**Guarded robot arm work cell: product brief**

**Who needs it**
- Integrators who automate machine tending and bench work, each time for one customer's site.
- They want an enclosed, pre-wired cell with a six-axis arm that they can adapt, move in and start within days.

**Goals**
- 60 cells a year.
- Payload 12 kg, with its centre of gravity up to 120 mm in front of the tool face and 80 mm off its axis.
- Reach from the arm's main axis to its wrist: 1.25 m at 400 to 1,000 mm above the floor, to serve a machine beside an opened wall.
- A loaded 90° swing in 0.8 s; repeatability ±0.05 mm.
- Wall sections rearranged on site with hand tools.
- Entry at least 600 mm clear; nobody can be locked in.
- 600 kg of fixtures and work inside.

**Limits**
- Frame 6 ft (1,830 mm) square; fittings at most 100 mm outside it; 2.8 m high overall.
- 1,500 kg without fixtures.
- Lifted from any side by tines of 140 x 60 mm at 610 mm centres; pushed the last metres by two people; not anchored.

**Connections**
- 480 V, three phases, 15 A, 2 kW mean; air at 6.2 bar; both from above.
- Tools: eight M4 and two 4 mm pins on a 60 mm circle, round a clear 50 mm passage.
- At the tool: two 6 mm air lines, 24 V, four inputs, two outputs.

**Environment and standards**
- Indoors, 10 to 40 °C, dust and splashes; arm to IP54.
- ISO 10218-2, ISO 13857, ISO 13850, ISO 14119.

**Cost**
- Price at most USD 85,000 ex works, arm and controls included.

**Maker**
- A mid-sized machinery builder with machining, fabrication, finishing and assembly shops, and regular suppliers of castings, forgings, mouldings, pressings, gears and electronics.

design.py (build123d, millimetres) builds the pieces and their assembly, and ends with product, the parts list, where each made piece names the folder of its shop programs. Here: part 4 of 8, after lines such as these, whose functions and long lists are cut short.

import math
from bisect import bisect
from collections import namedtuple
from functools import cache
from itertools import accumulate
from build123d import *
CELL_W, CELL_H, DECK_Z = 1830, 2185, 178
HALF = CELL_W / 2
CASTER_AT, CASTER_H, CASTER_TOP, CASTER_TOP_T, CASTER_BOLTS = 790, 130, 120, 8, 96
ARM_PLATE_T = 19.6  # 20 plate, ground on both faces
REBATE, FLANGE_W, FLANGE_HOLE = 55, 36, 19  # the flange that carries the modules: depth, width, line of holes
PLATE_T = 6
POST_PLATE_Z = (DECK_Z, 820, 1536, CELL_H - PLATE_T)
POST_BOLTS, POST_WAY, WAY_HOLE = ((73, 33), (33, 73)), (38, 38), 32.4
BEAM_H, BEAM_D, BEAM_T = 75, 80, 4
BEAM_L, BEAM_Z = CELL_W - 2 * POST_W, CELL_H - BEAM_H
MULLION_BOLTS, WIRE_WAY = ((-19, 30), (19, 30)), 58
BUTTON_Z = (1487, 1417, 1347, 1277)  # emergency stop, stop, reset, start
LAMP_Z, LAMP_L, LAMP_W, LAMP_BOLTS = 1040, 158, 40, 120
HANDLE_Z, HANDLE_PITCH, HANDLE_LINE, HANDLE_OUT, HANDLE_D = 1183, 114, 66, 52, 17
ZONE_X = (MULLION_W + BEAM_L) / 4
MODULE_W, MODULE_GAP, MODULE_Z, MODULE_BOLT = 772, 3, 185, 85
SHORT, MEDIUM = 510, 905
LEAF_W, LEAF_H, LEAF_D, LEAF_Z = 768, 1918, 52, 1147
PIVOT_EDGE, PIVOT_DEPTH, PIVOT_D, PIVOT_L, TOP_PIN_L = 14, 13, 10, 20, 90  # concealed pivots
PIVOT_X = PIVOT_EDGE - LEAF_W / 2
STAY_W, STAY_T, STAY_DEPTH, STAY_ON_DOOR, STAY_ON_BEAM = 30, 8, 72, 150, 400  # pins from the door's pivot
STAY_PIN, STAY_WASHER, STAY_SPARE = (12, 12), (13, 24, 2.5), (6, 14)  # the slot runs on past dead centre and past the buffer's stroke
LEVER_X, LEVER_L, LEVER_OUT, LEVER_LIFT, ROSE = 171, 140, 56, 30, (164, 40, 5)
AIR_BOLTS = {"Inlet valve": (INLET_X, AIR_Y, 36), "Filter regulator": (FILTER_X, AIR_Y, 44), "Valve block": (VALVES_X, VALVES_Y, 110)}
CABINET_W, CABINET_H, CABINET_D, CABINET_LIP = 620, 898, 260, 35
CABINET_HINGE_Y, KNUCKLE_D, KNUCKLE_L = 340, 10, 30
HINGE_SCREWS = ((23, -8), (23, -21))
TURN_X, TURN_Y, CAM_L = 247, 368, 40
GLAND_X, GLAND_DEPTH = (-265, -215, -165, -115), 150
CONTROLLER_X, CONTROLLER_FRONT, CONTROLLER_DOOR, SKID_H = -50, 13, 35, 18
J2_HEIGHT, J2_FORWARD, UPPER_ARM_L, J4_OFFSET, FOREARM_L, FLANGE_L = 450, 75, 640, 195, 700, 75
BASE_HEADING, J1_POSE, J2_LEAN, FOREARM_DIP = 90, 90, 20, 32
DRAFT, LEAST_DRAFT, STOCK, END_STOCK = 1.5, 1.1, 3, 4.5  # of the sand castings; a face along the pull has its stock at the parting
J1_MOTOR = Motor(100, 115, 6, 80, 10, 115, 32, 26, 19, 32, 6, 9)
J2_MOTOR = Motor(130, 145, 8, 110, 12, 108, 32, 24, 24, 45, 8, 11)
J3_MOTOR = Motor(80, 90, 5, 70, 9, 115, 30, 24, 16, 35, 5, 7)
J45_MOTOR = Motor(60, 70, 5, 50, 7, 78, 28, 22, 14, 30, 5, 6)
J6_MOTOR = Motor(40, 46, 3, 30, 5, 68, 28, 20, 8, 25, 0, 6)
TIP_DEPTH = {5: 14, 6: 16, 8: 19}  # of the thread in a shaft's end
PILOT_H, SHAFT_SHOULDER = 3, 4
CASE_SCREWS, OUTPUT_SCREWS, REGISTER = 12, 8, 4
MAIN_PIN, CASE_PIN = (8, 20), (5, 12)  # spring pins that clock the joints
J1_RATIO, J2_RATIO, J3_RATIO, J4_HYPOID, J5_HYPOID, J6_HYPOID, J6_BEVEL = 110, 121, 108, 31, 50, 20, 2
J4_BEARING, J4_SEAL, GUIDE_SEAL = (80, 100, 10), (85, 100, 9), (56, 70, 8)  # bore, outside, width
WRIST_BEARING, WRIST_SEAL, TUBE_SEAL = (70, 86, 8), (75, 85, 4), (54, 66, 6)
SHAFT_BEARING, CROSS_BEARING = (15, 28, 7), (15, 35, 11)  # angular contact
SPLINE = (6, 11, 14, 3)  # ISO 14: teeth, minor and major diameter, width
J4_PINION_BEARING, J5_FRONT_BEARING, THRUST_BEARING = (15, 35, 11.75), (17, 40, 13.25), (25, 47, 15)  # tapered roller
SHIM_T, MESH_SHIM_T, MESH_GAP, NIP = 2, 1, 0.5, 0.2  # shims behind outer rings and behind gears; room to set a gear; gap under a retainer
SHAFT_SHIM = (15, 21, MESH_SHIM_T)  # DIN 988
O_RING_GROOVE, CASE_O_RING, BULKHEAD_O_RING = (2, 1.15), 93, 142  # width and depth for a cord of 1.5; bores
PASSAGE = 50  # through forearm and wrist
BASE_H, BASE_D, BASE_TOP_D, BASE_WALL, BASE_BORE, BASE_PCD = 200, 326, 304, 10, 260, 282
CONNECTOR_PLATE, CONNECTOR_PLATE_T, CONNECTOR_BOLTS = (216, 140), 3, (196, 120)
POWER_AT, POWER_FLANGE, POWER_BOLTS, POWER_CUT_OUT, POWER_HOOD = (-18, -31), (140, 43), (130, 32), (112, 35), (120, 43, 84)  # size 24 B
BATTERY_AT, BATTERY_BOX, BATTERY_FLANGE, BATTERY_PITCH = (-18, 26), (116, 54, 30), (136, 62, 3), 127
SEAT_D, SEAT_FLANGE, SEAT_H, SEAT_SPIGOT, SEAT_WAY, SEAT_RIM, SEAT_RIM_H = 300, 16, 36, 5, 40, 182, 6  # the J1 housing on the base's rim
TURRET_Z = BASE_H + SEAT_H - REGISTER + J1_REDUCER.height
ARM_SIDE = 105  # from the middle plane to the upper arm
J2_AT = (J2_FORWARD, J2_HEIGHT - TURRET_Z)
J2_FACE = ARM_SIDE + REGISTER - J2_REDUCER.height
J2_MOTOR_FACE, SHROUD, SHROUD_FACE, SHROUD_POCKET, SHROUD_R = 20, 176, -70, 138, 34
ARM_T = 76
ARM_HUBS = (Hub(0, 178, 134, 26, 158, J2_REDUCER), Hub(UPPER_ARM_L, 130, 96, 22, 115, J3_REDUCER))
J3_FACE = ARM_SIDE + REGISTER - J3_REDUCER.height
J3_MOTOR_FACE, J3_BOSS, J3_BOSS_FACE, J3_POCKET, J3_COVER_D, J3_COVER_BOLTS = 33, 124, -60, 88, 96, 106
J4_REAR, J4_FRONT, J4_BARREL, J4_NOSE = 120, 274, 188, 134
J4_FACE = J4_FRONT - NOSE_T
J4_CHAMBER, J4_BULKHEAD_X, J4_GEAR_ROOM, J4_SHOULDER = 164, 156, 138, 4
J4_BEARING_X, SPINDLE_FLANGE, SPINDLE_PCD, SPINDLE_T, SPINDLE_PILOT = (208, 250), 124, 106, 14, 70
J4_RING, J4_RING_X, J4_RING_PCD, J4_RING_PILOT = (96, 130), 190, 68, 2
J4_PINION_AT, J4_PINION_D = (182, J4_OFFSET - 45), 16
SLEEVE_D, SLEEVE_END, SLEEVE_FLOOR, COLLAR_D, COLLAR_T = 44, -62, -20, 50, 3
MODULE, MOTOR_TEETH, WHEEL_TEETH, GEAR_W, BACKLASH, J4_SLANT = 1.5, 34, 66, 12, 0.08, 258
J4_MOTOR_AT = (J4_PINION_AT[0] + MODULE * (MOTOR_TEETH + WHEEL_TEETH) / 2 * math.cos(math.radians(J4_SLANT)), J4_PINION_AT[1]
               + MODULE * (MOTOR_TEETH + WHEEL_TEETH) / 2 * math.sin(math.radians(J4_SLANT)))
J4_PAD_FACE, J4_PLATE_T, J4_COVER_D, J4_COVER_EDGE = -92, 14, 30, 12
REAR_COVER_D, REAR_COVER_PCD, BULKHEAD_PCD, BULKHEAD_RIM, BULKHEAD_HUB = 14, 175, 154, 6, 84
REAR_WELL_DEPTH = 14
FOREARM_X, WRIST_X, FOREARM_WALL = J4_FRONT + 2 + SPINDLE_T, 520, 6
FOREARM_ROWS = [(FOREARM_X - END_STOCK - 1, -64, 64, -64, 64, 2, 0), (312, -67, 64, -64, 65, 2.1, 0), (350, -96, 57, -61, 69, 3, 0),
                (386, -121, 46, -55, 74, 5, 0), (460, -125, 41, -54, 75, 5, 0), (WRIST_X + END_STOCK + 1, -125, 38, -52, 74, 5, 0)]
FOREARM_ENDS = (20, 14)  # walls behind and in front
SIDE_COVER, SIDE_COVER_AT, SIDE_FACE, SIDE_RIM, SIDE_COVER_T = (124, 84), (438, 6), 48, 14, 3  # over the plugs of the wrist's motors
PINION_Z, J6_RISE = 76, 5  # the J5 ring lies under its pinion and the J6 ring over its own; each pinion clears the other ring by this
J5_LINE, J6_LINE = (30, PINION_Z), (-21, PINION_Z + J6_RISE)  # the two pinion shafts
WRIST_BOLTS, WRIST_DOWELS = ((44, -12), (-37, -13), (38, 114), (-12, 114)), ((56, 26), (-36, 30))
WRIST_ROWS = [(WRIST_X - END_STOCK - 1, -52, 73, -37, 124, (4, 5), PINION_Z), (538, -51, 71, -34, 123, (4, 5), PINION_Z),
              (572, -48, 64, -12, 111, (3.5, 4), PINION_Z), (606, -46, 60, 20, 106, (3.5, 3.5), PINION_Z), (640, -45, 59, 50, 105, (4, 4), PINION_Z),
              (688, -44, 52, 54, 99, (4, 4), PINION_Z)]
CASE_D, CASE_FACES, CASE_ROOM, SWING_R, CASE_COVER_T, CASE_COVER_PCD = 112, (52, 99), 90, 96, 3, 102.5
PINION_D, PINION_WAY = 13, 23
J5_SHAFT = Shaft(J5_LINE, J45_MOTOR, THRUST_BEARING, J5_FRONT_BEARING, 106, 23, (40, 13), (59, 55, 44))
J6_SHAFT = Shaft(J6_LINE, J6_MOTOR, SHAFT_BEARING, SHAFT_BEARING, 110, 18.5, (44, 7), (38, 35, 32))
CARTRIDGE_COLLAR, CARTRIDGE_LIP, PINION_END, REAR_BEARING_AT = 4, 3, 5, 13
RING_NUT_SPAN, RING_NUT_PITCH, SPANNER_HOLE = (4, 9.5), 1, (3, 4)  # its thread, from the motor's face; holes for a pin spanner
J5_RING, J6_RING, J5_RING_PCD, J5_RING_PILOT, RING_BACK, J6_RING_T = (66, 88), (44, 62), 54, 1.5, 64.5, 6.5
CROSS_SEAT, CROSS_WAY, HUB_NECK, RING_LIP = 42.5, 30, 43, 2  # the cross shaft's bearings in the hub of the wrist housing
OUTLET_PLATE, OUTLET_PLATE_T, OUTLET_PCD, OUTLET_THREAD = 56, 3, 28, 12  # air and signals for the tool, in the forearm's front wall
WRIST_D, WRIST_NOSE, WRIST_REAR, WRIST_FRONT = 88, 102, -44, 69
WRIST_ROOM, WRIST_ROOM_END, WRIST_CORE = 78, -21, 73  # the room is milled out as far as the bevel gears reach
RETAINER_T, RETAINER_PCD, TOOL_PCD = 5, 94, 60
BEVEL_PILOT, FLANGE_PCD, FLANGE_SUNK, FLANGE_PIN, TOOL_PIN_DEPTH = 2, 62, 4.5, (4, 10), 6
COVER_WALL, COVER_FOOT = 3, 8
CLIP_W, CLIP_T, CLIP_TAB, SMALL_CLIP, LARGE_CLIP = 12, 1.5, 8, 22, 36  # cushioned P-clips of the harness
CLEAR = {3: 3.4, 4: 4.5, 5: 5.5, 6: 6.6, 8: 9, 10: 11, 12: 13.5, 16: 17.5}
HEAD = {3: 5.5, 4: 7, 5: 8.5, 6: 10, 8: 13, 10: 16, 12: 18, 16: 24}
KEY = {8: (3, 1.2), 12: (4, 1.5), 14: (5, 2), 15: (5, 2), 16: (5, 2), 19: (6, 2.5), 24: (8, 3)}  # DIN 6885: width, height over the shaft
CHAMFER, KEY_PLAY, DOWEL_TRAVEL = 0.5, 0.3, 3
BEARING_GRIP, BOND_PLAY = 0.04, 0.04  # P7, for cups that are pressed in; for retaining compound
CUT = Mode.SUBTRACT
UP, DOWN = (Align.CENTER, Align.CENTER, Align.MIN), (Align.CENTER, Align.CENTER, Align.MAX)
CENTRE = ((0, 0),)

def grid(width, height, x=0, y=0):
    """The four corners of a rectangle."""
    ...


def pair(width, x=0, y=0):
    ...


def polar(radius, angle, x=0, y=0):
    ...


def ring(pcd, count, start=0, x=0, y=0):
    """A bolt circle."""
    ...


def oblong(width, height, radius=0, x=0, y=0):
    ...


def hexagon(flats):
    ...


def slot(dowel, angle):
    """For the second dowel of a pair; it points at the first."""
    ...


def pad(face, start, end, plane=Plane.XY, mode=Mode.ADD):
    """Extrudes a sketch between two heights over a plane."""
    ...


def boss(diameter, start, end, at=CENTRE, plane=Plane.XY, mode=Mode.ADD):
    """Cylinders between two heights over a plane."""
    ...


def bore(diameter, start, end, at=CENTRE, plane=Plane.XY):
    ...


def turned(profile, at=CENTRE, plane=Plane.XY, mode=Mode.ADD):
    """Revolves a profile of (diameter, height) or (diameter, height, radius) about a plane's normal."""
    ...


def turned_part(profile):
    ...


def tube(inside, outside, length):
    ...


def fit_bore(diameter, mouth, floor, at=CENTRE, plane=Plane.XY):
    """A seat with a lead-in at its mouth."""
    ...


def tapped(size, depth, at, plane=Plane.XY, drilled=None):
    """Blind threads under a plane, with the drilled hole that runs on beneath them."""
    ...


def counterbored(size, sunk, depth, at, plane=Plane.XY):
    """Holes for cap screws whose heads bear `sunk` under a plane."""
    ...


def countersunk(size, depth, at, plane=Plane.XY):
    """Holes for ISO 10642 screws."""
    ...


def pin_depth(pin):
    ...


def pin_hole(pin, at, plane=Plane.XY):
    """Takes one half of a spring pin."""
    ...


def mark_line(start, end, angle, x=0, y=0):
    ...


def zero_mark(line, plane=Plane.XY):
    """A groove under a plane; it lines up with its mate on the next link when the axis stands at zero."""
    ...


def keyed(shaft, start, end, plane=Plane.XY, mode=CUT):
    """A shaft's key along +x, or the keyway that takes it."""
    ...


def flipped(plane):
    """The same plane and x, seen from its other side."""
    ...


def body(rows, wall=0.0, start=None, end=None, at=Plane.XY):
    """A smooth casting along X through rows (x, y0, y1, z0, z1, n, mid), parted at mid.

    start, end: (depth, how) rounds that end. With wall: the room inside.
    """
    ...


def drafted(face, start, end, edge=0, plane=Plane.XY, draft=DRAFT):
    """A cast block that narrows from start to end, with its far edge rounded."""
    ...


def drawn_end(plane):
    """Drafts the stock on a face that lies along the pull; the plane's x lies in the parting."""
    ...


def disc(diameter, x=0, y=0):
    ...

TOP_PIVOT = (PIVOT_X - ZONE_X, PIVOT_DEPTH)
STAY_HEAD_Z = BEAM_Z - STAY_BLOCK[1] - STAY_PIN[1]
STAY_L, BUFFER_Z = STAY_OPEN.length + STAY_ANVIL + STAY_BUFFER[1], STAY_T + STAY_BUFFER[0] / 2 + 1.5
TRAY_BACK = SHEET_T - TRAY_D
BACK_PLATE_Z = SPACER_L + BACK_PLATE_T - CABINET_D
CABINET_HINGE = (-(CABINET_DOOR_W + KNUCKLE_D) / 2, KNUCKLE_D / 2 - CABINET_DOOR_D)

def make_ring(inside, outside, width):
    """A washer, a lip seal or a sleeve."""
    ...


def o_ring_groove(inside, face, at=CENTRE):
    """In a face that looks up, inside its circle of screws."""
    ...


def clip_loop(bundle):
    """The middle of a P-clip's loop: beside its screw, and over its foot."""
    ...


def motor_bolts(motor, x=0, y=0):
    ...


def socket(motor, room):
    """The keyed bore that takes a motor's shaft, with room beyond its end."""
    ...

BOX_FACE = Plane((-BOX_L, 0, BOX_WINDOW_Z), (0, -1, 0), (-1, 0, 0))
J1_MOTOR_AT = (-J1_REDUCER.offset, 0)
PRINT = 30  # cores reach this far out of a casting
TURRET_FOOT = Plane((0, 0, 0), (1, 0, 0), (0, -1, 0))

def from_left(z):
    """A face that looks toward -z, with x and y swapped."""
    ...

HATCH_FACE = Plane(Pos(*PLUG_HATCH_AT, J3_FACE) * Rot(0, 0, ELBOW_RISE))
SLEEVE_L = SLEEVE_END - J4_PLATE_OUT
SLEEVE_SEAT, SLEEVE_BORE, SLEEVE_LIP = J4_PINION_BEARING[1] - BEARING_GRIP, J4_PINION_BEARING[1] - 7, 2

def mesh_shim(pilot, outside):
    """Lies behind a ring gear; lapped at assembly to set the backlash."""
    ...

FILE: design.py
def make_j4_ring_shim():
    return mesh_shim(J4_BEARING[0], 86)


WHEEL_HUB, KEY_SEAT, KEY_L = 3, 4.5, 12
WHEEL_END = SLEEVE_L + WHEEL_HUB + GEAR_W
MOTOR_GEAR_L = J45_MOTOR.reach + 0.2 - SHAFT_SHOULDER


@cache
def make_j4_pinion():
    """From its head at z < 0 to the seat of the spur wheel; z = 0 is the sleeve's inner end. A shim on its shoulder sets its depth."""
    shoulder = SLEEVE_LIP - MESH_SHIM_T
    with BuildPart() as pinion:
        turned([(0, SLEEVE_END + 17), (J4_PINION_D - 3, SLEEVE_END + 17), (J4_PINION_D - 0.2, SLEEVE_END + 22), (J4_PINION_D - 0.2, -12), (21, -8),
                (21, shoulder), (15, shoulder), (15, SLEEVE_L), (14.99, SLEEVE_L), (14.99, WHEEL_END - 0.2), (0, WHEEL_END - 0.2)])
        bore(5, WHEEL_END - 14, WHEEL_END)  # M5
        pad(oblong(KEY[15][0], KEY[15][0], x=KEY_SEAT + KEY[15][0] / 2), SLEEVE_L + 1, SLEEVE_L + 1 + KEY_L, mode=CUT)
    return pinion.part


@cache
def make_wheel_key():
    with BuildPart() as key:
        Box(KEY[15][0], KEY[15][0], KEY_L, align=(Align.MIN, Align.CENTER, Align.MIN))
    return key.part


def spur(teeth):
    """Involute teeth of 20 degrees, the first one on +x."""
    pitch = MODULE * teeth / 2
    base, root, tip = pitch * math.cos(math.radians(20)), pitch - 1.25 * MODULE, pitch + MODULE
    involute = lambda r: math.degrees(math.tan(a := math.acos(base / r)) - a)
    half = lambda r: math.degrees((math.pi * MODULE / 2 - BACKLASH) / 2 / pitch) + involute(pitch) - involute(r)
    foot, step, edges = max(base, pitch - MODULE), 360 / teeth, []
    flank = (foot, (foot + tip) / 2, tip)
    for k in range(teeth):
        rising = [polar(r, k * step - half(r)) for r in flank]
        falling = [polar(r, k * step + half(r)) for r in flank[::-1]]
        edges += [Edge.make_three_point_arc(*rising), Edge.make_three_point_arc(rising[-1], polar(tip, k * step), falling[0]),
                  Edge.make_three_point_arc(*falling),
                  Edge.make_three_point_arc(falling[-1], polar(root, (k + 0.5) * step), polar(foot, (k + 1) * step - half(foot)))]
    return Face(Wire(edges))


def spur_gear(teeth, shaft, hub, length, width):
    with BuildPart() as gear:
        pad(spur(teeth), length - width, length)
        boss(hub, 0, length - width)
        bore(shaft, 0, length)
        keyed(shaft, 0, length)
    return gear.part


WHEEL_HUB_D, MOTOR_HUB_D = 22, 26


@cache
def make_j4_spur_wheel():
    return spur_gear(WHEEL_TEETH, J4_PINION_BEARING[0], WHEEL_HUB_D, WHEEL_HUB + GEAR_W, GEAR_W)


@cache
def make_j4_motor_gear():
    return spur_gear(MOTOR_TEETH, J45_MOTOR.shaft, MOTOR_HUB_D, MOTOR_GEAR_L, GEAR_W + 2)


GUIDE_D, GUIDE_X, GUIDE_SEAT = GUIDE_SEAL[0], J4_BULKHEAD_X - BULKHEAD_RIM - 2, 16
SPINDLE_X, SPINDLE_COLLAR = J4_BEARING_X[0] + J4_RING_PILOT + MESH_GAP, J4_BEARING_X[1] + J4_BEARING[2]
SPINDLE = [(GUIDE_D + 1, SPINDLE_X), (J4_BEARING[0] - 1, SPINDLE_X), (J4_BEARING[0], SPINDLE_X + CHAMFER), (J4_BEARING[0], SPINDLE_COLLAR),
           (J4_SEAL[0] - 1.5, SPINDLE_COLLAR), (J4_SEAL[0], SPINDLE_COLLAR + 2), (J4_SEAL[0], FOREARM_X - SPINDLE_T),
           (SPINDLE_FLANGE, FOREARM_X - SPINDLE_T), (SPINDLE_FLANGE, FOREARM_X), (SPINDLE_PILOT - 0.05, FOREARM_X),
           (SPINDLE_PILOT - 0.05, FOREARM_X + 2.5), (SPINDLE_PILOT - 1, FOREARM_X + 3), (PASSAGE, FOREARM_X + 3),
           (PASSAGE, J4_BEARING_X[0] + GUIDE_SEAT), (GUIDE_D, J4_BEARING_X[0] + GUIDE_SEAT), (GUIDE_D, SPINDLE_X + CHAMFER)]
GUIDE_TUBE = [(PASSAGE + 2, GUIDE_X), (GUIDE_D - 1.5, GUIDE_X), (GUIDE_D + 0.09, GUIDE_X + 2), (GUIDE_D + 0.09, J4_BEARING_X[0] + GUIDE_SEAT - 1),
              (GUIDE_D - 1, J4_BEARING_X[0] + GUIDE_SEAT), (PASSAGE, J4_BEARING_X[0] + GUIDE_SEAT), (PASSAGE, GUIDE_X + 1)]
BULKHEAD_T = GUIDE_SEAL[2] + 2
BULKHEAD = [(GUIDE_SEAL[1] + 1, 0), (J4_CHAMBER - 0.1, 0), (J4_CHAMBER - 0.1, BULKHEAD_RIM), (BULKHEAD_HUB, BULKHEAD_RIM), (BULKHEAD_HUB, BULKHEAD_T),
            (GUIDE_D + 4, BULKHEAD_T), (GUIDE_D + 4, GUIDE_SEAL[2]), (GUIDE_SEAL[1], GUIDE_SEAL[2]), (GUIDE_SEAL[1], CHAMFER)]
RISER_ANGLE, RISER_CLIP_R = 148, 52  # the wrist's leads cross the bulkhead here
RISER_CLIP = polar(clip_loop(SMALL_CLIP)[0], RISER_ANGLE - 90, *polar(RISER_CLIP_R, RISER_ANGLE))
SPINDLE_PIN, SPINDLE_MARK = polar(SPINDLE_PCD / 2, 22.5), mark_line(SPINDLE_FLANGE / 2 - 1.5, SPINDLE_FLANGE / 2 + 1, 0)


@cache
def make_j4_spindle():
    with BuildPart() as spindle:
        turned(SPINDLE)
        counterbored(6, 7, SPINDLE_T, ring(SPINDLE_PCD, 8), from_left(FOREARM_X - SPINDLE_T))
        tapped(5, 10, ring(J4_RING_PCD, 8), from_left(SPINDLE_X))
        pin_hole(CASE_PIN, SPINDLE_PIN, Plane.XY.offset(FOREARM_X))
        zero_mark(SPINDLE_MARK, flipped(Plane.XY.offset(FOREARM_X - SPINDLE_T)))
    return spindle.part


@cache
def make_guide_tube():
    return turned_part(GUIDE_TUBE)


@cache
def make_j4_ring_gear():
    """Centred in the rear bearing's bore; its screws draw both inner rings against the spindle's collar."""
    (inside, outside), back, pilot = J4_RING, J4_BEARING_X[0], J4_BEARING[0] - 0.02
    with BuildPart() as gear:
        turned([(GUIDE_D + 1, back - 10), (inside - 8, back - 10), (inside, J4_RING_X), (outside, J4_RING_X), (outside, back - 6), (86, back - 6),
                (86, back - MESH_SHIM_T), (pilot, back - MESH_SHIM_T), (pilot, back + J4_RING_PILOT - CHAMFER), (pilot - 1, back + J4_RING_PILOT),
                (GUIDE_D + 1, back + J4_RING_PILOT)])
        bore(CLEAR[5], J4_RING_X, SPINDLE_X, ring(J4_RING_PCD, 8))
    return gear.part


@cache
def make_bulkhead():
    """Keeps the grease of axis 4 from the cable chamber."""
    with BuildPart() as wall:
        turned(BULKHEAD)
        o_ring_groove(BULKHEAD_O_RING, BULKHEAD_RIM)
        bore(CLEAR[4], 0, BULKHEAD_RIM, ring(BULKHEAD_PCD, 4))
        bore(4, 0, BULKHEAD_RIM, [RISER_CLIP])  # M4
    return wall.part


@cache
def make_rear_cover():
    """The well in its middle has a floor, which keeps dirt and water from the cable chamber and the motors."""
    rim, top, floor, well = J4_BARREL - 1, -REAR_COVER_D, REAR_WELL_DEPTH - REAR_COVER_D, PASSAGE + 2 * COVER_WALL
    with BuildPart() as lid:
        turned([(J4_CHAMBER, 0), (rim, 0), (rim, top + 3, 7), (PASSAGE + 30, top), (PASSAGE, top, 1.5), (PASSAGE, floor, 1.5), (0, floor),
                (0, floor + COVER_WALL), (well, floor + COVER_WALL, 4.5), (well, top + COVER_WALL, 3), (J4_CHAMBER, top + 6)])
        bore(HEAD[4] + 1, -6, top, ring(REAR_COVER_PCD, 4, 45))
        bore(CLEAR[4], 0, top, ring(REAR_COVER_PCD, 4, 45))
    return lid.part


# ---------------------------------------------------------------- Forearm and wrist (x along axis 4)
LEVEL = Plane((0, 0, 0), (1, 0, 0), (0, 1, 0))  # rows whose y runs to the left and whose z is up
FOREARM_BACK, FOREARM_FRONT = flipped(Plane.YZ.offset(FOREARM_X)), Plane.YZ.offset(WRIST_X)
MOTOR_WINDOWS = ((J5_LINE, J45_MOTOR.square + 2), (J6_LINE, J6_MOTOR.square + 8))
FOREARM_SIDE = Plane((*SIDE_COVER_AT, -SIDE_FACE), (1, 0, 0), (0, 0, -1))  # its y runs down
SIDE_BOLTS, SIDE_CLIP = grid(*(size - SIDE_RIM for size in SIDE_COVER)), (-4, 16)
SIDE_FACING = (SIDE_COVER[0] + 4, SIDE_COVER[1] + 8)
FOREARM_PIN = (SPINDLE_PIN[0], -SPINDLE_PIN[1])
OUTLETS, OUTLET_SEAT = ring(OUTLET_PCD, 3, 30), (OUTLET_PLATE + 0.4, OUTLET_PLATE_T + 0.3)


@cache
def forearm_blank():
    with BuildPart() as blank:
        add(body(FOREARM_ROWS, at=LEVEL))
        for x, way in ((FOREARM_X, -1), (WRIST_X, 1)):
            drawn_end(Plane((x, 0, 0), (0, 0, 1), (way, 0, 0)))
        for way in (-1, 1):
            add(drafted(oblong(SIDE_COVER[0] + 2, 28, 3, SIDE_COVER_AT[0], SIDE_FACE + END_STOCK - 14), 0, SIDE_COVER_AT[1]
                        + way * SIDE_COVER[1] / 2, 2,
                        LEVEL, LEAST_DRAFT))
    return blank.part


@cache
def forearm_core():
    first, last = FOREARM_X + FOREARM_ENDS[0], WRIST_X - FOREARM_ENDS[1]
    with BuildPart() as core:
        add(body([(first, -52, 52, -52, 52, 2, 0), *FOREARM_ROWS[2:-1], (last, *FOREARM_ROWS[-1][1:])], FOREARM_WALL, at=LEVEL))
        boss(PASSAGE + 2, FOREARM_X - PRINT, first + 5, plane=Plane.YZ)
        boss(PASSAGE - 5, last - 5, WRIST_X + PRINT, plane=Plane.YZ)
        boss(J6_MOTOR.square - 4, last - 5, WRIST_X + PRINT, [(0, PINION_Z)], Plane.YZ)
        for way in (-1, 1):
            add(drafted(oblong(SIDE_COVER[0] - 2 * SIDE_RIM, 2 * PRINT, 4, SIDE_COVER_AT[0], SIDE_FACE), 0,
                        SIDE_COVER_AT[1] + way * (SIDE_COVER[1] / 2 - SIDE_RIM), 3, LEVEL))
    return core.part


@cache
def make_forearm():
    with BuildPart() as forearm:
        add(forearm_blank())
        add(forearm_core(), mode=CUT)
        bore(400, 0, 10, plane=FOREARM_BACK)
        fit_bore(SPINDLE_PILOT, 0, -REGISTER, plane=FOREARM_BACK)
        tapped(6, 12, ring(SPINDLE_PCD, 8), FOREARM_BACK)
        bore(400, 0, 10, plane=FOREARM_FRONT)
        for line, size in MOTOR_WINDOWS:
            pad(oblong(size, size, 7.5, *line), 0, -FOREARM_ENDS[1] - 1, FOREARM_FRONT, CUT)
        bore(PASSAGE, 0, -FOREARM_ENDS[1] - 1, plane=FOREARM_FRONT)
        fit_bore(OUTLET_SEAT[0], 0, -OUTLET_SEAT[1], plane=FOREARM_FRONT)
        tapped(6, 10, WRIST_BOLTS, FOREARM_FRONT, FOREARM_ENDS[1] + 2)
        bore(6, 0, -9, WRIST_DOWELS[:1], FOREARM_FRONT)
        pad(Pos(WRIST_DOWELS[1]) * slot(6, 0), 0, -9, FOREARM_FRONT, CUT)
        pin_hole(CASE_PIN, FOREARM_PIN, FOREARM_BACK)
        pad(oblong(*SIDE_FACING, 7.5), 0, 20, FOREARM_SIDE, CUT)
        tapped(4, 8, SIDE_BOLTS, FOREARM_SIDE)
    return forearm.part


@cache
def make_forearm_cover():
    """The leads of the wrist's motors are clipped to it, and are plugged through its window once the wrist is on."""
    with BuildPart() as lid:
        with BuildSketch():
            RectangleRounded(*SIDE_COVER, 6)
        extrude(amount=SIDE_COVER_T)
        bore(CLEAR[4], 0, SIDE_COVER_T, SIDE_BOLTS)
        bore(CLEAR[5], 0, SIDE_COVER_T, [SIDE_CLIP])
    return lid.part


@cache
def make_outlet_plate():
    """Closes the forearm's passage under the wrist arm. A tool's own lines plug in here, and go on through the hollow wrist."""
    with BuildPart() as plate:
        Cylinder(OUTLET_PLATE / 2, OUTLET_PLATE_T, align=UP)
        bore(OUTLET_THREAD + 0.4, 0, OUTLET_PLATE_T, OUTLETS)
    return plate.part


def outlet_body():
    pad(hexagon(14), 0, 4)
    boss(OUTLET_THREAD, -16, 16)


@cache
def make_air_outlet():
    with BuildPart() as union:
        outlet_body()
        boss(10, 16, 19)  # release collar
        bore(6, -16, 19)
    return union.part


@cache
def make_tool_socket():
    """IEC 61076-2-101, M12, A-coded."""
    with BuildPart() as plug:
        outlet_body()
        turned(tube(8.2, 10.4, 8), plane=Plane.XY.offset(8), mode=CUT)
        bore(1, 10, 16, [*CENTRE, *ring(5.5, 7)])
    return plug.part


@cache
def make_outlet_nut():
    with BuildPart() as nut:
        pad(hexagon(15), 0, 4)
        bore(OUTLET_THREAD, 0, 4)
    return nut.part


J5_AT = (FOREARM_L, 0)
WRIST_WAYS = ((PASSAGE + 1, (0, 0)), (40, (12, 20)))  # the passage, and the hollow beside it
WRIST_BOLT_SEAT, GROOVE_W, GROOVE_L, GROOVE_R, GROOVE_FLOOR = 12, 19, 72, 4.2, 6.5
GROOVE_X = WRIST_X + WRIST_BOLT_SEAT + GROOVE_L / 2
RETAINER_BOLTS = ring(RETAINER_PCD, 6, 30)
WRIST_PLUG_WALL = (CASE_D + 2 - CASE_ROOM) / 2
WRIST_PLUGS = [Plane((FOREARM_L, way * (CASE_D / 2 + 1), PINION_Z), (1, 0, 0), (0, way, 0)) for way in (-1, 1)]


def shaft_floor(shaft):
    return shaft.front_at + shaft.front[2] + SHIM_T


def cartridge_steps(shaft):
    """Diameter and end of a cartridge's collar, of its rear part and of its barrel."""
    return list(zip(shaft.cartridge, (CARTRIDGE_COLLAR, REAR_BEARING_AT + shaft.rear[2] + 5, shaft_floor(shaft) + CARTRIDGE_LIP)))


def cartridge_seat(shaft):
    """The same steps in the casting: only the collar's face and the barrel bear."""
    (collar, face), (rear, step), (barrel_d, end) = cartridge_steps(shaft)
    return (collar + 0.2, face), (rear + 0.2, step + MESH_GAP), (barrel_d, end + MESH_GAP)


@cache
def wrist_arm_blank():
    with BuildPart() as blank:
        add(body(WRIST_ROWS))
        drawn_end(Plane((WRIST_X, 0, PINION_Z), (0, 1, 0), (-1, 0, 0)))
        add(drafted(disc(CASE_D + 1, *J5_AT), PINION_Z, CASE_FACES[0] - STOCK))
        add(drafted(disc(CASE_D + 1, *J5_AT), PINION_Z, CASE_FACES[1] + STOCK))
    return blank.part


@cache
def wrist_arm_core():
    way_end = FOREARM_L - CASE_D / 2 - 4
    with BuildPart() as core:
        for end in (CASE_FACES[0] - PRINT, CASE_FACES[1] + PRINT):
            add(drafted(disc(WRIST_BEARING[1] - 10, *J5_AT), PINION_Z, end))
        boss(PINION_WAY, WRIST_X - 20, FOREARM_L - 20, [J5_LINE, J6_LINE], Plane.YZ)
        for diameter, at in WRIST_WAYS:
            boss(diameter, WRIST_X - 10, way_end - 10, [at], Plane.YZ)
        tail = oblong(way_end - WRIST_X + PRINT, 84, 6, (way_end + WRIST_X - PRINT) / 2, 4)
        add(drafted(tail, PINION_Z, -PASSAGE / 2 - 2) - wrist_arm_blank())  # the passage's prints run up to the parting
        add(drafted(oblong(PRINT - END_STOCK, 84, 6, WRIST_X - (PRINT + END_STOCK) / 2, 4), PINION_Z, PINION_Z + PINION_WAY))
    return core.part


@cache
def make_wrist_arm():
    """One-sided: it leaves the middle free for the tool line and for the wrist's whole turn."""
    inner, outer = CASE_FACES
    with BuildPart() as arm:
        add(wrist_arm_blank())
        add(wrist_arm_core(), mode=CUT)
        bore(400, 0, -10, plane=FOREARM_FRONT)
        bore(2 * SWING_R, inner, -40, [J5_AT])
        bore(CASE_D + 4, outer, outer + 20, [J5_AT])
        fit_bore(WRIST_BEARING[1], inner, inner + WRIST_BEARING[2], [J5_AT])
        bore(WRIST_BEARING[1] - 5, inner, outer, [J5_AT])
        bore(CASE_ROOM, RING_BACK - 1.5, outer, [J5_AT])
        tapped(3, 7, RETAINER_BOLTS, flipped(Plane((*J5_AT, inner))))
        o_ring_groove(CASE_O_RING, outer, [J5_AT])
        tapped(3, 8, ring(CASE_COVER_PCD, 6, 0, *J5_AT), Plane.XY.offset(outer))
        for shaft in (J5_SHAFT, J6_SHAFT):
            (collar, face), (rear, step), (barrel_d, end) = cartridge_seat(shaft)
            bore(collar, 0, face, [shaft.line], FOREARM_FRONT)
            fit_bore(rear, face, step, [shaft.line], FOREARM_FRONT)
            fit_bore(barrel_d, step, end, [shaft.line], FOREARM_FRONT)
            tapped(shaft.motor.screw, 2 * shaft.motor.screw, [(y, -z) for y, z in motor_bolts(shaft.motor, *shaft.line)], flipped(FOREARM_FRONT))
        bore(CLEAR[6], 0, WRIST_BOLT_SEAT, WRIST_BOLTS, FOREARM_FRONT)
        for y, z in WRIST_BOLTS:
            out = math.copysign(1, z)
            pad(oblong(GROOVE_L, GROOVE_W, GROOVE_R, GROOVE_X, y), z - out * GROOVE_FLOOR, z + out * 30, mode=CUT)
        bore(6, 0, 9, WRIST_DOWELS, FOREARM_FRONT)
        for plane in WRIST_PLUGS:
            bore(8, 0, -WRIST_PLUG_WALL - 1, plane=plane)  # M8 x 1
    return arm.part


@cache
def make_wrist_pinion(shaft):
    """A hypoid pinion on a long shaft, with a keyed socket for its motor.

    Its two shoulders lie between two opposed bearings, and it stands clear of the motor's shaft at both ends of the socket, so that no
    thrust reaches the motor wherever the shims set it.
    """
    (journal, _, width), nose, front = shaft.rear, shaft.front[0], shaft.front_at
    collar, shoulder, past = round(1.2 * journal, 1) + 0.5, REAR_BEARING_AT + width, front + shaft.front[2] + 1
    start, end = (FOREARM_L - WRIST_X - v for v in shaft.head)
    with BuildPart() as pinion:
        turned([(0, PINION_END), (journal, PINION_END), (journal, shoulder), (collar, shoulder), (collar, shaft.motor.reach + 4),
                (shaft.shank, shaft.motor.reach + 14), (shaft.shank, front), (nose, front), (nose, past), (nose - 0.5, start - 5),
                (PINION_D - 0.2, start), (PINION_D - 0.2, end - 3), (PINION_D - 3, end), (0, end)])
        socket(shaft.motor, PINION_END - SHAFT_SHOULDER)
    return pinion.part


CARTRIDGE_THREAD = (PILOT_H + CHAMFER, RING_NUT_SPAN[1] + 1.5 * RING_NUT_PITCH)


def cartridge_profile(shaft, threaded=True):
    """From the motor's face; behind the motor's pilot lies the thread of the ring nut, or the bore in which it is cut."""
    (collar, face), (rear, step), (barrel_d, end) = cartridge_steps(shaft)
    pilot, cup, seat, floor = shaft.motor.pilot, shaft.rear[1], shaft.front[1], shaft_floor(shaft)
    core, mouth, fit = pilot - RING_NUT_PITCH, CARTRIDGE_THREAD[threaded], barrel_d - BOND_PLAY
    between = [(seat, step - 3 + CHAMFER), (seat + 1, step - 3), (cup, step - 3)] if cup > seat else []
    return [(pilot + 1, 0), (collar, 0), (collar, face), (rear, face), (rear, step), (fit, step), (fit, end - 1), (barrel_d - 2, end),
            (seat - 5, end), (seat - 5, floor), (seat, floor), *between, (cup, REAR_BEARING_AT + (core - cup) / 2), (core, REAR_BEARING_AT),
            (core, mouth), (pilot, mouth), (pilot, CHAMFER)]


@cache
def make_j5_cartridge():
    """Steel like the pinion, so that the preload holds when the wrist warms. It is bonded in, and its collar lies between casting and motor."""
    return turned_part(cartridge_profile(J5_SHAFT))


@cache
def make_j6_cartridge():
    return turned_part(cartridge_profile(J6_SHAFT))


def preload_nut_profile(shaft):
    (journal, cup, _), thread, (back, front) = shaft.rear, shaft.motor.pilot, RING_NUT_SPAN
    return [(journal + 2, back), (thread - 1.5, back), (thread, back + 0.75), (thread, front - 0.75), (thread - 1.5, front), (cup - 0.5, front),
            (cup - 0.5, REAR_BEARING_AT), (cup - 4.5, REAR_BEARING_AT), (cup - 4.5, REAR_BEARING_AT - 2), (journal + 2, REAR_BEARING_AT - 2)]

def spanner_holes(shaft):
    return pair((shaft.rear[0] + shaft.motor.pilot + 1) / 2)


def preload_nut(shaft):
    """Bears on the rear outer ring alone and stands clear of the motor. It is set on the bench, with thread lock."""
    with BuildPart() as nut:
        turned(preload_nut_profile(shaft))
        bore(SPANNER_HOLE[0], RING_NUT_SPAN[0], RING_NUT_SPAN[0] + SPANNER_HOLE[1], spanner_holes(shaft))
    return nut.part


@cache
def make_j5_preload_nut():
    return preload_nut(J5_SHAFT)


@cache
def make_j6_preload_nut():
    return preload_nut(J6_SHAFT)


PINION_SHIM, FRONT_SHIM = (tube(outside - 4.5, outside - 0.1, SHIM_T) for _, outside, _ in (SHAFT_BEARING, J5_FRONT_BEARING))


@cache
def make_pinion_shim():
    """Lies before the front outer ring; lapped at assembly to set the pinion's depth."""
    return turned_part(PINION_SHIM)


@cache
def make_front_shim():
    return turned_part(FRONT_SHIM)


def make_wrist_ring_shim():
    return mesh_shim(WRIST_BEARING[0], WRIST_SEAL[0])


def make_cross_shim():
    """Lapped at assembly, so that the lip of the J5 ring nips the outer rings of the cross shaft's bearings."""
    return make_ring(CROSS_WAY, CROSS_BEARING[1] - 0.4, MESH_SHIM_T)


RING_FACE, J6_RING_FACE = PINION_Z - PINION_D / 2, J6_LINE[1] + PINION_D / 2
HUB_END = CASE_FACES[0] + WRIST_BEARING[2]
HUB_TOP, GEAR_SEAT = HUB_END - J5_RING_PILOT - MESH_GAP, HUB_END + MESH_SHIM_T
CROSS_TOP = CROSS_SEAT + 2 * CROSS_BEARING[2]
NECK_TOP, RING_WEB, J6_HUB_TOP = CROSS_TOP - MESH_GAP, CROSS_TOP + RING_LIP, J6_RING_FACE + J6_RING_T - 2
RING_PINS = ring(J5_RING_PCD, 2, 30)


@cache
def make_j5_ring_gear():
    """Centred in the bore of the crossed roller bearing, and pinned to the wrist housing. Its teeth look outward."""
    (inside, outside), pilot, under, neck = J5_RING, WRIST_BEARING[0] - 0.02, HUB_END - J5_RING_PILOT, HUB_NECK + 1
    with BuildPart() as gear:
        turned([(CROSS_WAY, CROSS_TOP), (neck, CROSS_TOP), (neck, under), (pilot - 1, under), (pilot, under + CHAMFER), (pilot, GEAR_SEAT),
                (75, GEAR_SEAT), (75, RING_BACK - 0.5), (outside, RING_BACK - 0.5), (outside, RING_FACE), (inside, RING_FACE), (inside, RING_WEB),
                (CROSS_WAY, RING_WEB)])
        countersunk(5, RING_WEB - under, ring(J5_RING_PCD, 6), Plane.XY.offset(RING_WEB))
        bore(CASE_PIN[0], under, RING_WEB, RING_PINS)
    return gear.part


def spline(play=0):
    teeth, minor, major, width = SPLINE
    with BuildSketch() as section:
        with PolarLocations(minor / 2, teeth):
            Rectangle(minor, width + play)
        Circle((minor + play) / 2)
        Circle((major + play) / 2, mode=Mode.INTERSECT)
    return section.face()


@cache
def make_j6_ring_gear():
    """Its teeth look inward, and its long hub stands between the two pinions."""
    (inside, outside), hub, foot, back = J6_RING, SHAFT_SHIM[1], CROSS_TOP + MESH_SHIM_T, J6_RING_FACE + J6_RING_T
    with BuildPart() as gear:
        turned([(0, foot), (hub, foot), (hub + 5, J6_RING_FACE + 2.5), (inside, J6_RING_FACE + 2.5), (inside, J6_RING_FACE), (outside, J6_RING_FACE),
                (outside, back), (hub, back), (hub, J6_HUB_TOP), (0, J6_HUB_TOP)])
        pad(spline(0.01), foot, back, mode=CUT)
    return gear.part


BEVEL_FACE = (28.5, 33.5)  # from the wrist centre along the cross shaft
CROSS_END = J6_HUB_TOP - MESH_GAP


@cache
def make_cross_shaft():
    """Shims on both sides of its bearings set the depth of its bevel pinion and the height of its hypoid ring, which drives it by a spline."""
    (near, far), shoulder, step, journal = BEVEL_FACE, CROSS_SEAT - MESH_SHIM_T, CROSS_TOP + MESH_SHIM_T - MESH_GAP, CROSS_BEARING[0]
    with BuildPart() as shaft:
        turned([(0, near), (2 * near / J6_BEVEL, near), (2 * far / J6_BEVEL, far), (SHAFT_SHIM[1], far + 1), (SHAFT_SHIM[1], shoulder),
                (journal, shoulder), (journal, step), (0, step)])
        pad(spline(), step, CROSS_END)
        bore(5, CROSS_END - TIP_DEPTH[5], CROSS_END)  # M5
    return shaft.part


J6_SEAT = WRIST_FRONT - WRIST_BEARING[2]
WRIST_TUBE_END, BEVEL_END, BEVEL_THREAD = 26, J6_SEAT + BEVEL_PILOT, 10
TOOL_PINS = ring(TOOL_PCD, 2, 67.5)  # the spring pins lie deep in the holes that also take the tool's pins
FLANGE_BOLTS = [spot for k, spot in enumerate(ring(FLANGE_PCD, 8, 22.5)) if k % 4 != 1]


@cache
def make_bevel_ring():
    """Centred in the bore of the crossed roller bearing, and screwed and pinned to the tool flange."""
    near, tube_d, pilot, back = BEVEL_FACE[0], TUBE_SEAL[0], WRIST_BEARING[0] - 0.02, J6_SEAT - MESH_SHIM_T
    with BuildPart() as gear:
        turned([(tube_d, near / J6_BEVEL + 0.3), (2 * near, near / J6_BEVEL + 0.3), (72, 36 / J6_BEVEL + 0.3), (72, WRIST_TUBE_END),
                (66, WRIST_TUBE_END + 3), (66, J6_SEAT - 14), (75, J6_SEAT - 10), (75, back), (pilot, back), (pilot, BEVEL_END - CHAMFER),
                (pilot - 1, BEVEL_END), (PASSAGE, BEVEL_END), (PASSAGE, WRIST_TUBE_END), (tube_d, WRIST_TUBE_END)])
        bore(4, BEVEL_END - BEVEL_THREAD, BEVEL_END, FLANGE_BOLTS)  # M4
        bore(FLANGE_PIN[0], BEVEL_END - pin_depth(FLANGE_PIN), BEVEL_END, TOOL_PINS)
    return gear.part


WRIST_TUBE = [(PASSAGE + 1, WRIST_REAR), (TUBE_SEAL[0] - 1, WRIST_REAR), (TUBE_SEAL[0] - 0.04, WRIST_REAR + 1),
              (TUBE_SEAL[0] - 0.04, WRIST_TUBE_END - 1), (TUBE_SEAL[0] - 1, WRIST_TUBE_END), (PASSAGE, WRIST_TUBE_END),
              (PASSAGE, WRIST_REAR + CHAMFER)]


@cache
def make_wrist_tube():
    return turned_part(WRIST_TUBE)


@cache
def wrist_housing_blank():
    with BuildPart() as blank:
        rear, front = WRIST_REAR - END_STOCK - 1, WRIST_FRONT + END_STOCK + 1
        turned([(0, rear), (WRIST_D - 10, rear), (WRIST_D, WRIST_REAR + 10, 15), (WRIST_D, J6_SEAT - 10, 5), (WRIST_NOSE, J6_SEAT - 3, 3),
                (WRIST_NOSE, front), (0, front)], plane=Plane.YZ)
        drawn_end(flipped(Plane.YZ.offset(WRIST_REAR)))
        drawn_end(Plane.YZ.offset(WRIST_FRONT))
        add(drafted(disc(WRIST_SEAL[0] + 7), 0, HUB_END + STOCK))
        add(drafted(disc(HUB_NECK + 2 * STOCK + 2), HUB_END, NECK_TOP + STOCK))
    return blank.part


@cache
def wrist_housing_core():
    lip = TUBE_SEAL[0] + 5
    with BuildPart() as core:
        turned([(0, WRIST_REAR - PRINT), (lip, WRIST_REAR - PRINT), (lip, WRIST_REAR + 11), (WRIST_CORE, WRIST_REAR + 11, 4),
                (WRIST_CORE, WRIST_FRONT + PRINT), (0, WRIST_FRONT + PRINT)], plane=Plane.YZ)
    return core.part


HUB_COLLAR = CASE_FACES[0] - RETAINER_T - 2
SEAL_TRACK_L, WRIST_MARK = CASE_FACES[0] - HUB_COLLAR, mark_line(TUBE_SEAL[1] / 2 + 2, WRIST_D / 2, -90)
WRIST_BACK = flipped(Plane.YZ.offset(WRIST_REAR))
SEAL_TRACK = [(WRIST_BEARING[0] + BOND_PLAY, 0), (WRIST_SEAL[0], 0), (WRIST_SEAL[0], SEAL_TRACK_L - CHAMFER), (WRIST_SEAL[0] - 0.6, SEAL_TRACK_L),
              (WRIST_BEARING[0] + BOND_PLAY, SEAL_TRACK_L)]


@cache
def make_seal_track():
    """A hardened sleeve on the wrist housing's hub, under the lip seal of axis 5."""
    return turned_part(SEAL_TRACK)


@cache
def make_wrist_housing():
    with BuildPart() as housing:
        add(wrist_housing_blank())
        add(wrist_housing_core(), mode=CUT)
        turned([(0, NECK_TOP), (HUB_NECK, NECK_TOP), (HUB_NECK, HUB_TOP), (WRIST_BEARING[0], HUB_TOP), (WRIST_BEARING[0], HUB_COLLAR),
                (96, HUB_COLLAR), (96, HUB_END + 10), (0, HUB_END + 10)], mode=CUT)
        bore(WRIST_ROOM, WRIST_ROOM_END, WRIST_FRONT, plane=Plane.YZ)
        bore(CROSS_WAY, 20, NECK_TOP)
        fit_bore(CROSS_BEARING[1], NECK_TOP, CROSS_SEAT - MESH_SHIM_T)
        tapped(5, 13, ring(J5_RING_PCD, 6), Plane.XY.offset(HUB_TOP))
        bore(CASE_PIN[0], HUB_TOP, HUB_TOP - pin_depth(CASE_PIN), RING_PINS)
        bore(2 * WRIST_D, WRIST_FRONT, WRIST_FRONT + 10, plane=Plane.YZ)
        fit_bore(WRIST_BEARING[1], WRIST_FRONT, J6_SEAT, plane=Plane.YZ)
        bore(WRIST_BEARING[1] - 5, J6_SEAT - 2, WRIST_FRONT, plane=Plane.YZ)
        tapped(3, 6, RETAINER_BOLTS, Plane.YZ.offset(WRIST_FRONT))
        bore(2 * WRIST_D, WRIST_REAR, WRIST_REAR - 10, plane=Plane.YZ)
        fit_bore(TUBE_SEAL[1], WRIST_REAR, WRIST_REAR + TUBE_SEAL[2], plane=Plane.YZ)
        zero_mark(WRIST_MARK, WRIST_BACK)
    return housing.part


RETAINER = [(WRIST_BEARING[1] - 5, 0), (WRIST_BEARING[1] - 1, 0), (WRIST_BEARING[1], NIP), (WRIST_NOSE, NIP), (WRIST_NOSE, RETAINER_T - 0.3),
            (WRIST_NOSE - 0.6, RETAINER_T), (WRIST_SEAL[1] + 0.6, RETAINER_T), (WRIST_SEAL[1], RETAINER_T - 0.3),
            (WRIST_SEAL[1], RETAINER_T - WRIST_SEAL[2]), (WRIST_BEARING[1] - 5, RETAINER_T - WRIST_SEAL[2])]
FLANGE_BACK, TOOL_DRILLED = BEVEL_END + MESH_GAP, 9.2
TOOL_FLANGE = [(PASSAGE, FLANGE_BACK), (WRIST_BEARING[0] - 1, FLANGE_BACK), (WRIST_BEARING[0], FLANGE_BACK + CHAMFER),
               (WRIST_BEARING[0], WRIST_FRONT),
               (WRIST_SEAL[0] - 0.6, WRIST_FRONT), (WRIST_SEAL[0], WRIST_FRONT + CHAMFER), (WRIST_SEAL[0], FLANGE_L - CHAMFER),
               (WRIST_SEAL[0] - 1, FLANGE_L), (PASSAGE + 1, FLANGE_L), (PASSAGE, FLANGE_L - CHAMFER)]
RETAINER_MARK, FLANGE_MARK = mark_line(WRIST_SEAL[1] / 2 + 2, WRIST_NOSE / 2 + 1, 180), mark_line(TOOL_PCD / 2 + 4, WRIST_SEAL[0] / 2 + 1, 0)


@cache
def make_wrist_retainer():
    """Clamps a crossed roller bearing's outer ring, standing clear of the casting, and carries its lip seal."""
    face = Plane.XY.offset(RETAINER_T)
    with BuildPart() as retainer:
        turned(RETAINER)
        countersunk(3, RETAINER_T, RETAINER_BOLTS, face)
        zero_mark(RETAINER_MARK, face)
    return retainer.part


@cache
def make_tool_flange():
    face = Plane.XY.offset(FLANGE_L)
    with BuildPart() as flange:
        turned(TOOL_FLANGE)
        tapped(4, 8, ring(TOOL_PCD, 8), face, TOOL_DRILLED)
        counterbored(4, FLANGE_SUNK, FLANGE_L, FLANGE_BOLTS, face)
        bore(FLANGE_PIN[0], FLANGE_BACK, FLANGE_L, TOOL_PINS)
        zero_mark(FLANGE_MARK, face)
    return flange.part


@cache
def make_gear_case_cover():
    with BuildPart() as lid:
        Cylinder(CASE_D / 2, CASE_COVER_T, align=UP)
        bore(CLEAR[3], 0, CASE_COVER_T, ring(CASE_COVER_PCD, 6))
    return lid.part


if __name__ == "__main__":
    # ------------------------------------------------------------ Where the cell's pieces stand
    HERE, OVER = Location(), Rot(180, 0, 0)
    FRONT, RIGHT, BACK, LEFT = SIDES = [Rot(0, 0, 90 * k) for k in range(4)]

    def wall(side, x, z, depth=0):
        """A place on one side of the cell: x to the right, y up, z outward."""
        return side * Plane((x, depth - HALF, z), (1, 0, 0), (0, -1, 0)).location

    def on(places, spots, z=0, turn=HERE):
        """Places at the same spots on each of some places."""
        return [place * Pos(x, y, z) * turn for place in (places if isinstance(places, list) else [places]) for x, y in spots]

    LOW, SECOND, TOP = MODULE_Z + SHORT / 2, MODULE_Z + 1.5 * SHORT, BEAM_Z - SHORT / 2
    MIDDLE, HIGH = MODULE_Z + SHORT + MEDIUM / 2, BEAM_Z - MEDIUM / 2
    corners = [side * Pos(-HALF, -HALF, 0) for side in SIDES]
    faces = [side * Pos(0, -HALF, 0) for side in SIDES]
    beams = [face * Pos(0, 0, BEAM_Z) for face in faces]
    casters = on(HERE, grid(2 * CASTER_AT, 2 * CASTER_AT))
    door = wall(RIGHT, -ZONE_X, LEAF_Z)
    fixed_leaves = [wall(side, x, LEAF_Z, REBATE - LEAF_D) for side, x in ((FRONT, -ZONE_X), (BACK, -ZONE_X), (LEFT, ZONE_X))]
    leaves = [door, *fixed_leaves]
    air_panel = wall(FRONT, ZONE_X, LOW)
    glazed_shorts = [wall(FRONT, ZONE_X, TOP), wall(RIGHT, ZONE_X, SECOND), wall(BACK, ZONE_X, LOW), wall(BACK, ZONE_X, TOP),
                     wall(LEFT, -ZONE_X, LOW), wall(LEFT, -ZONE_X, SECOND)]
    shorts = [*glazed_shorts, air_panel]
    mediums = [wall(FRONT, ZONE_X, MIDDLE), wall(BACK, ZONE_X, MIDDLE), wall(LEFT, -ZONE_X, HIGH)]
    cabinet, filler = wall(RIGHT, ZONE_X, HIGH), wall(RIGHT, ZONE_X, LOW)
    cradles = [cabinet, cabinet * Rot(0, 0, 180)]
    back_plate = cabinet * Pos(0, 0, BACK_PLATE_Z)
    controller = wall(RIGHT, ZONE_X + CONTROLLER_X, DECK_Z + SKID_H, CONTROLLER_FRONT)
    buttons = [wall(RIGHT, 0, z) for z in BUTTON_Z]
    lamp, lock, lever = wall(RIGHT, 0, LAMP_Z), wall(RIGHT, 0, LEAF_Z), door * Pos(LEVER_X, 0, 0)
    pivots = [door * Pos(PIVOT_X, way * LEAF_H / 2, -PIVOT_DEPTH) * Rot(90 * way, 0, 0) for way in (-1, 1)]  # z points into the door
    stay_pins = on(beams[1], [(TOP_PIVOT[0] + along, STAY_DEPTH) for along in (STAY_ON_DOOR, STAY_ON_BEAM)], STAY_HEAD_Z - BEAM_Z)
    stay = stay_pins[0] * Pos(0, 0, STAY_WASHER[2])
    stay_end = stay * Plane.YZ.offset(STAY_L).location
    tower = beams[1] * Pos(0, WIRE_WAY, BEAM_H)
    handles = [wall(side, x, HANDLE_Z) for side in (RIGHT, LEFT) for x in (HANDLE_LINE - HALF, HALF - HANDLE_LINE)]
    holder = wall(BACK, HALF - HANDLE_LINE, HANDLE_Z)
    air_inlet, inlet = on(corners[1:3], [POST_WAY], CELL_H)
    cord_grip = corners[2] * Pos(*POST_WAY, POST_PLATE_Z[1] + PLATE_T)
    turns = on(cabinet, [(TURN_X, -TURN_Y), (TURN_X, TURN_Y)])
    knuckles = [cabinet * Plane((CABINET_HINGE[0], y, CABINET_HINGE[1]), (1, 0, 0), (0, 1, 0)).location for y in (-CABINET_HINGE_Y, CABINET_HINGE_Y)]
    hinge_screws = [place * Pos(-KNUCKLE_D / 2 - 2, y, z) * Rot(0, -90, 0) for place in knuckles for y, z in HINGE_SCREWS]
    glands = [cabinet * Pos(x, -CABINET_H / 2, -GLAND_DEPTH) * Rot(90, 0, 0) for x in GLAND_X]
    air = {name: air_panel * Pos(x, y, TRAY_BACK) for name, (x, y, _) in AIR_BOLTS.items()}
    handle_spots = [(0, y) for y, _ in pair(HANDLE_PITCH)]
    RAIL_UNITS = {  # rail, places along it, housing
        "Power supply": (0, [-120], (60, 125, 125)), "Breaker module": (0, [-62], (45, 90, 115)), "Safety relay": (0, [-22, 2, 26], (22.5, 100, 115)),
                  "Linked-contact relay": (0, [64, 102], (36, 80, 70)), "Bus coupler": (1, [-120], (50, 100, 70)),
                  "Input module": (1, [-78, -50], (25, 100, 70)), "Output module": (1, [-22, 6], (25, 100, 70)),
                  "Circuit breaker": (1, [130], (36, 90, 75)), "Terminal row": (2, [-30], (220, 56, 46)), "Earth terminal": (2, [100], (12, 56, 46))}

    # ------------------------------------------------------------ Where the arm's links stand
    arm_base = Pos(0, 0, DECK_Z + ARM_PLATE_T) * Rot(0, 0, BASE_HEADING)
    j1_housing, box_face = arm_base * Pos(0, 0, BASE_H), arm_base * BOX_FACE.location
    turret = arm_base * Pos(0, 0, TURRET_Z) * Rot(0, 0, J1_POSE) * Plane.XZ.location
    j1_carrier = arm_base * Plane((0, 0, TURRET_Z), (-1, 0, 0), (0, 0, -1)).location
    j1_case = turret * TURRET_FOOT.location
    shoulder = turret * Pos(*J2_AT)
    upper_arm = shoulder * Rot(0, 0, 90 + J2_LEAN) * Pos(0, 0, ARM_SIDE)
    elbow = upper_arm * Pos(UPPER_ARM_L, 0, -ARM_SIDE) * Rot(0, 0, -90 - J2_LEAN - FOREARM_DIP)
    forearm = elbow * Pos(0, J4_OFFSET, 0)
    wrist = forearm * Pos(*J5_AT)
    along_j4, along_j6 = forearm * Plane.YZ.location, wrist * Plane.YZ.location
    j2_case, j2_carrier = shoulder * Pos(0, 0, J2_FACE), upper_arm * Pos(0, 0, J2_FACE - ARM_SIDE)
    j3_case, j3_carrier = elbow * Pos(0, 0, J3_FACE), upper_arm * Pos(UPPER_ARM_L, 0, J3_FACE - ARM_SIDE)
    j4_plate = elbow * Pos(0, 0, J4_PAD_FACE)
    sleeve = elbow * Pos(*J4_PINION_AT, SLEEVE_END) * Rot(0, 0, J4_SLANT) * OVER
    motors = {"J1": (J1_MOTOR, j1_housing * Pos(*J1_MOTOR_AT, -SEAT_SPIGOT) * LEFT), "J2": (J2_MOTOR, shoulder * Pos(0, 0, J2_MOTOR_FACE) * BACK),
              "J3": (J3_MOTOR, elbow * Pos(0, 0, J3_MOTOR_FACE) * BACK), "J4": (J45_MOTOR, j4_plate * Pos(*J4_MOTOR_AT) * LEFT * OVER),
              "J5": (J45_MOTOR, along_j4 * Pos(*J5_LINE, WRIST_X) * LEFT), "J6": (J6_MOTOR, along_j4 * Pos(*J6_LINE, WRIST_X) * BACK)}
    j4_rotor = j4_plate * Pos(*J4_MOTOR_AT) * Rot(0, 0, J4_SLANT + 180 + 180 / MOTOR_TEETH) * OVER
    pinions = [motors[axis][1] for axis in ("J5", "J6")]
    retainers = [wrist * Pos(0, 0, CASE_FACES[0]) * OVER, along_j6 * Pos(0, 0, WRIST_FRONT) * BACK]
    bulkhead, nose = along_j4 * Pos(0, 0, J4_BULKHEAD_X - BULKHEAD_RIM), along_j4 * Pos(0, 0, J4_FACE)
    side_cover, elbow_cover = forearm * FOREARM_SIDE.location, elbow * HATCH_FACE.location
    outlet_plate = along_j4 * Pos(0, 0, WRIST_X - OUTLET_SEAT[1])
    outlets = on(outlet_plate, OUTLETS, OUTLET_PLATE_T)
    riser_clip, side_clip = bulkhead * Pos(*RISER_CLIP) * Rot(0, 0, RISER_ANGLE + 180) * OVER, side_cover * Pos(*SIDE_CLIP) * OVER
    caps = [upper_arm * Pos(hub.x, 0, ARM_T) for hub in ARM_HUBS]
    power_connector, battery_box = on(box_face, (POWER_AT, BATTERY_AT), CONNECTOR_PLATE_T)
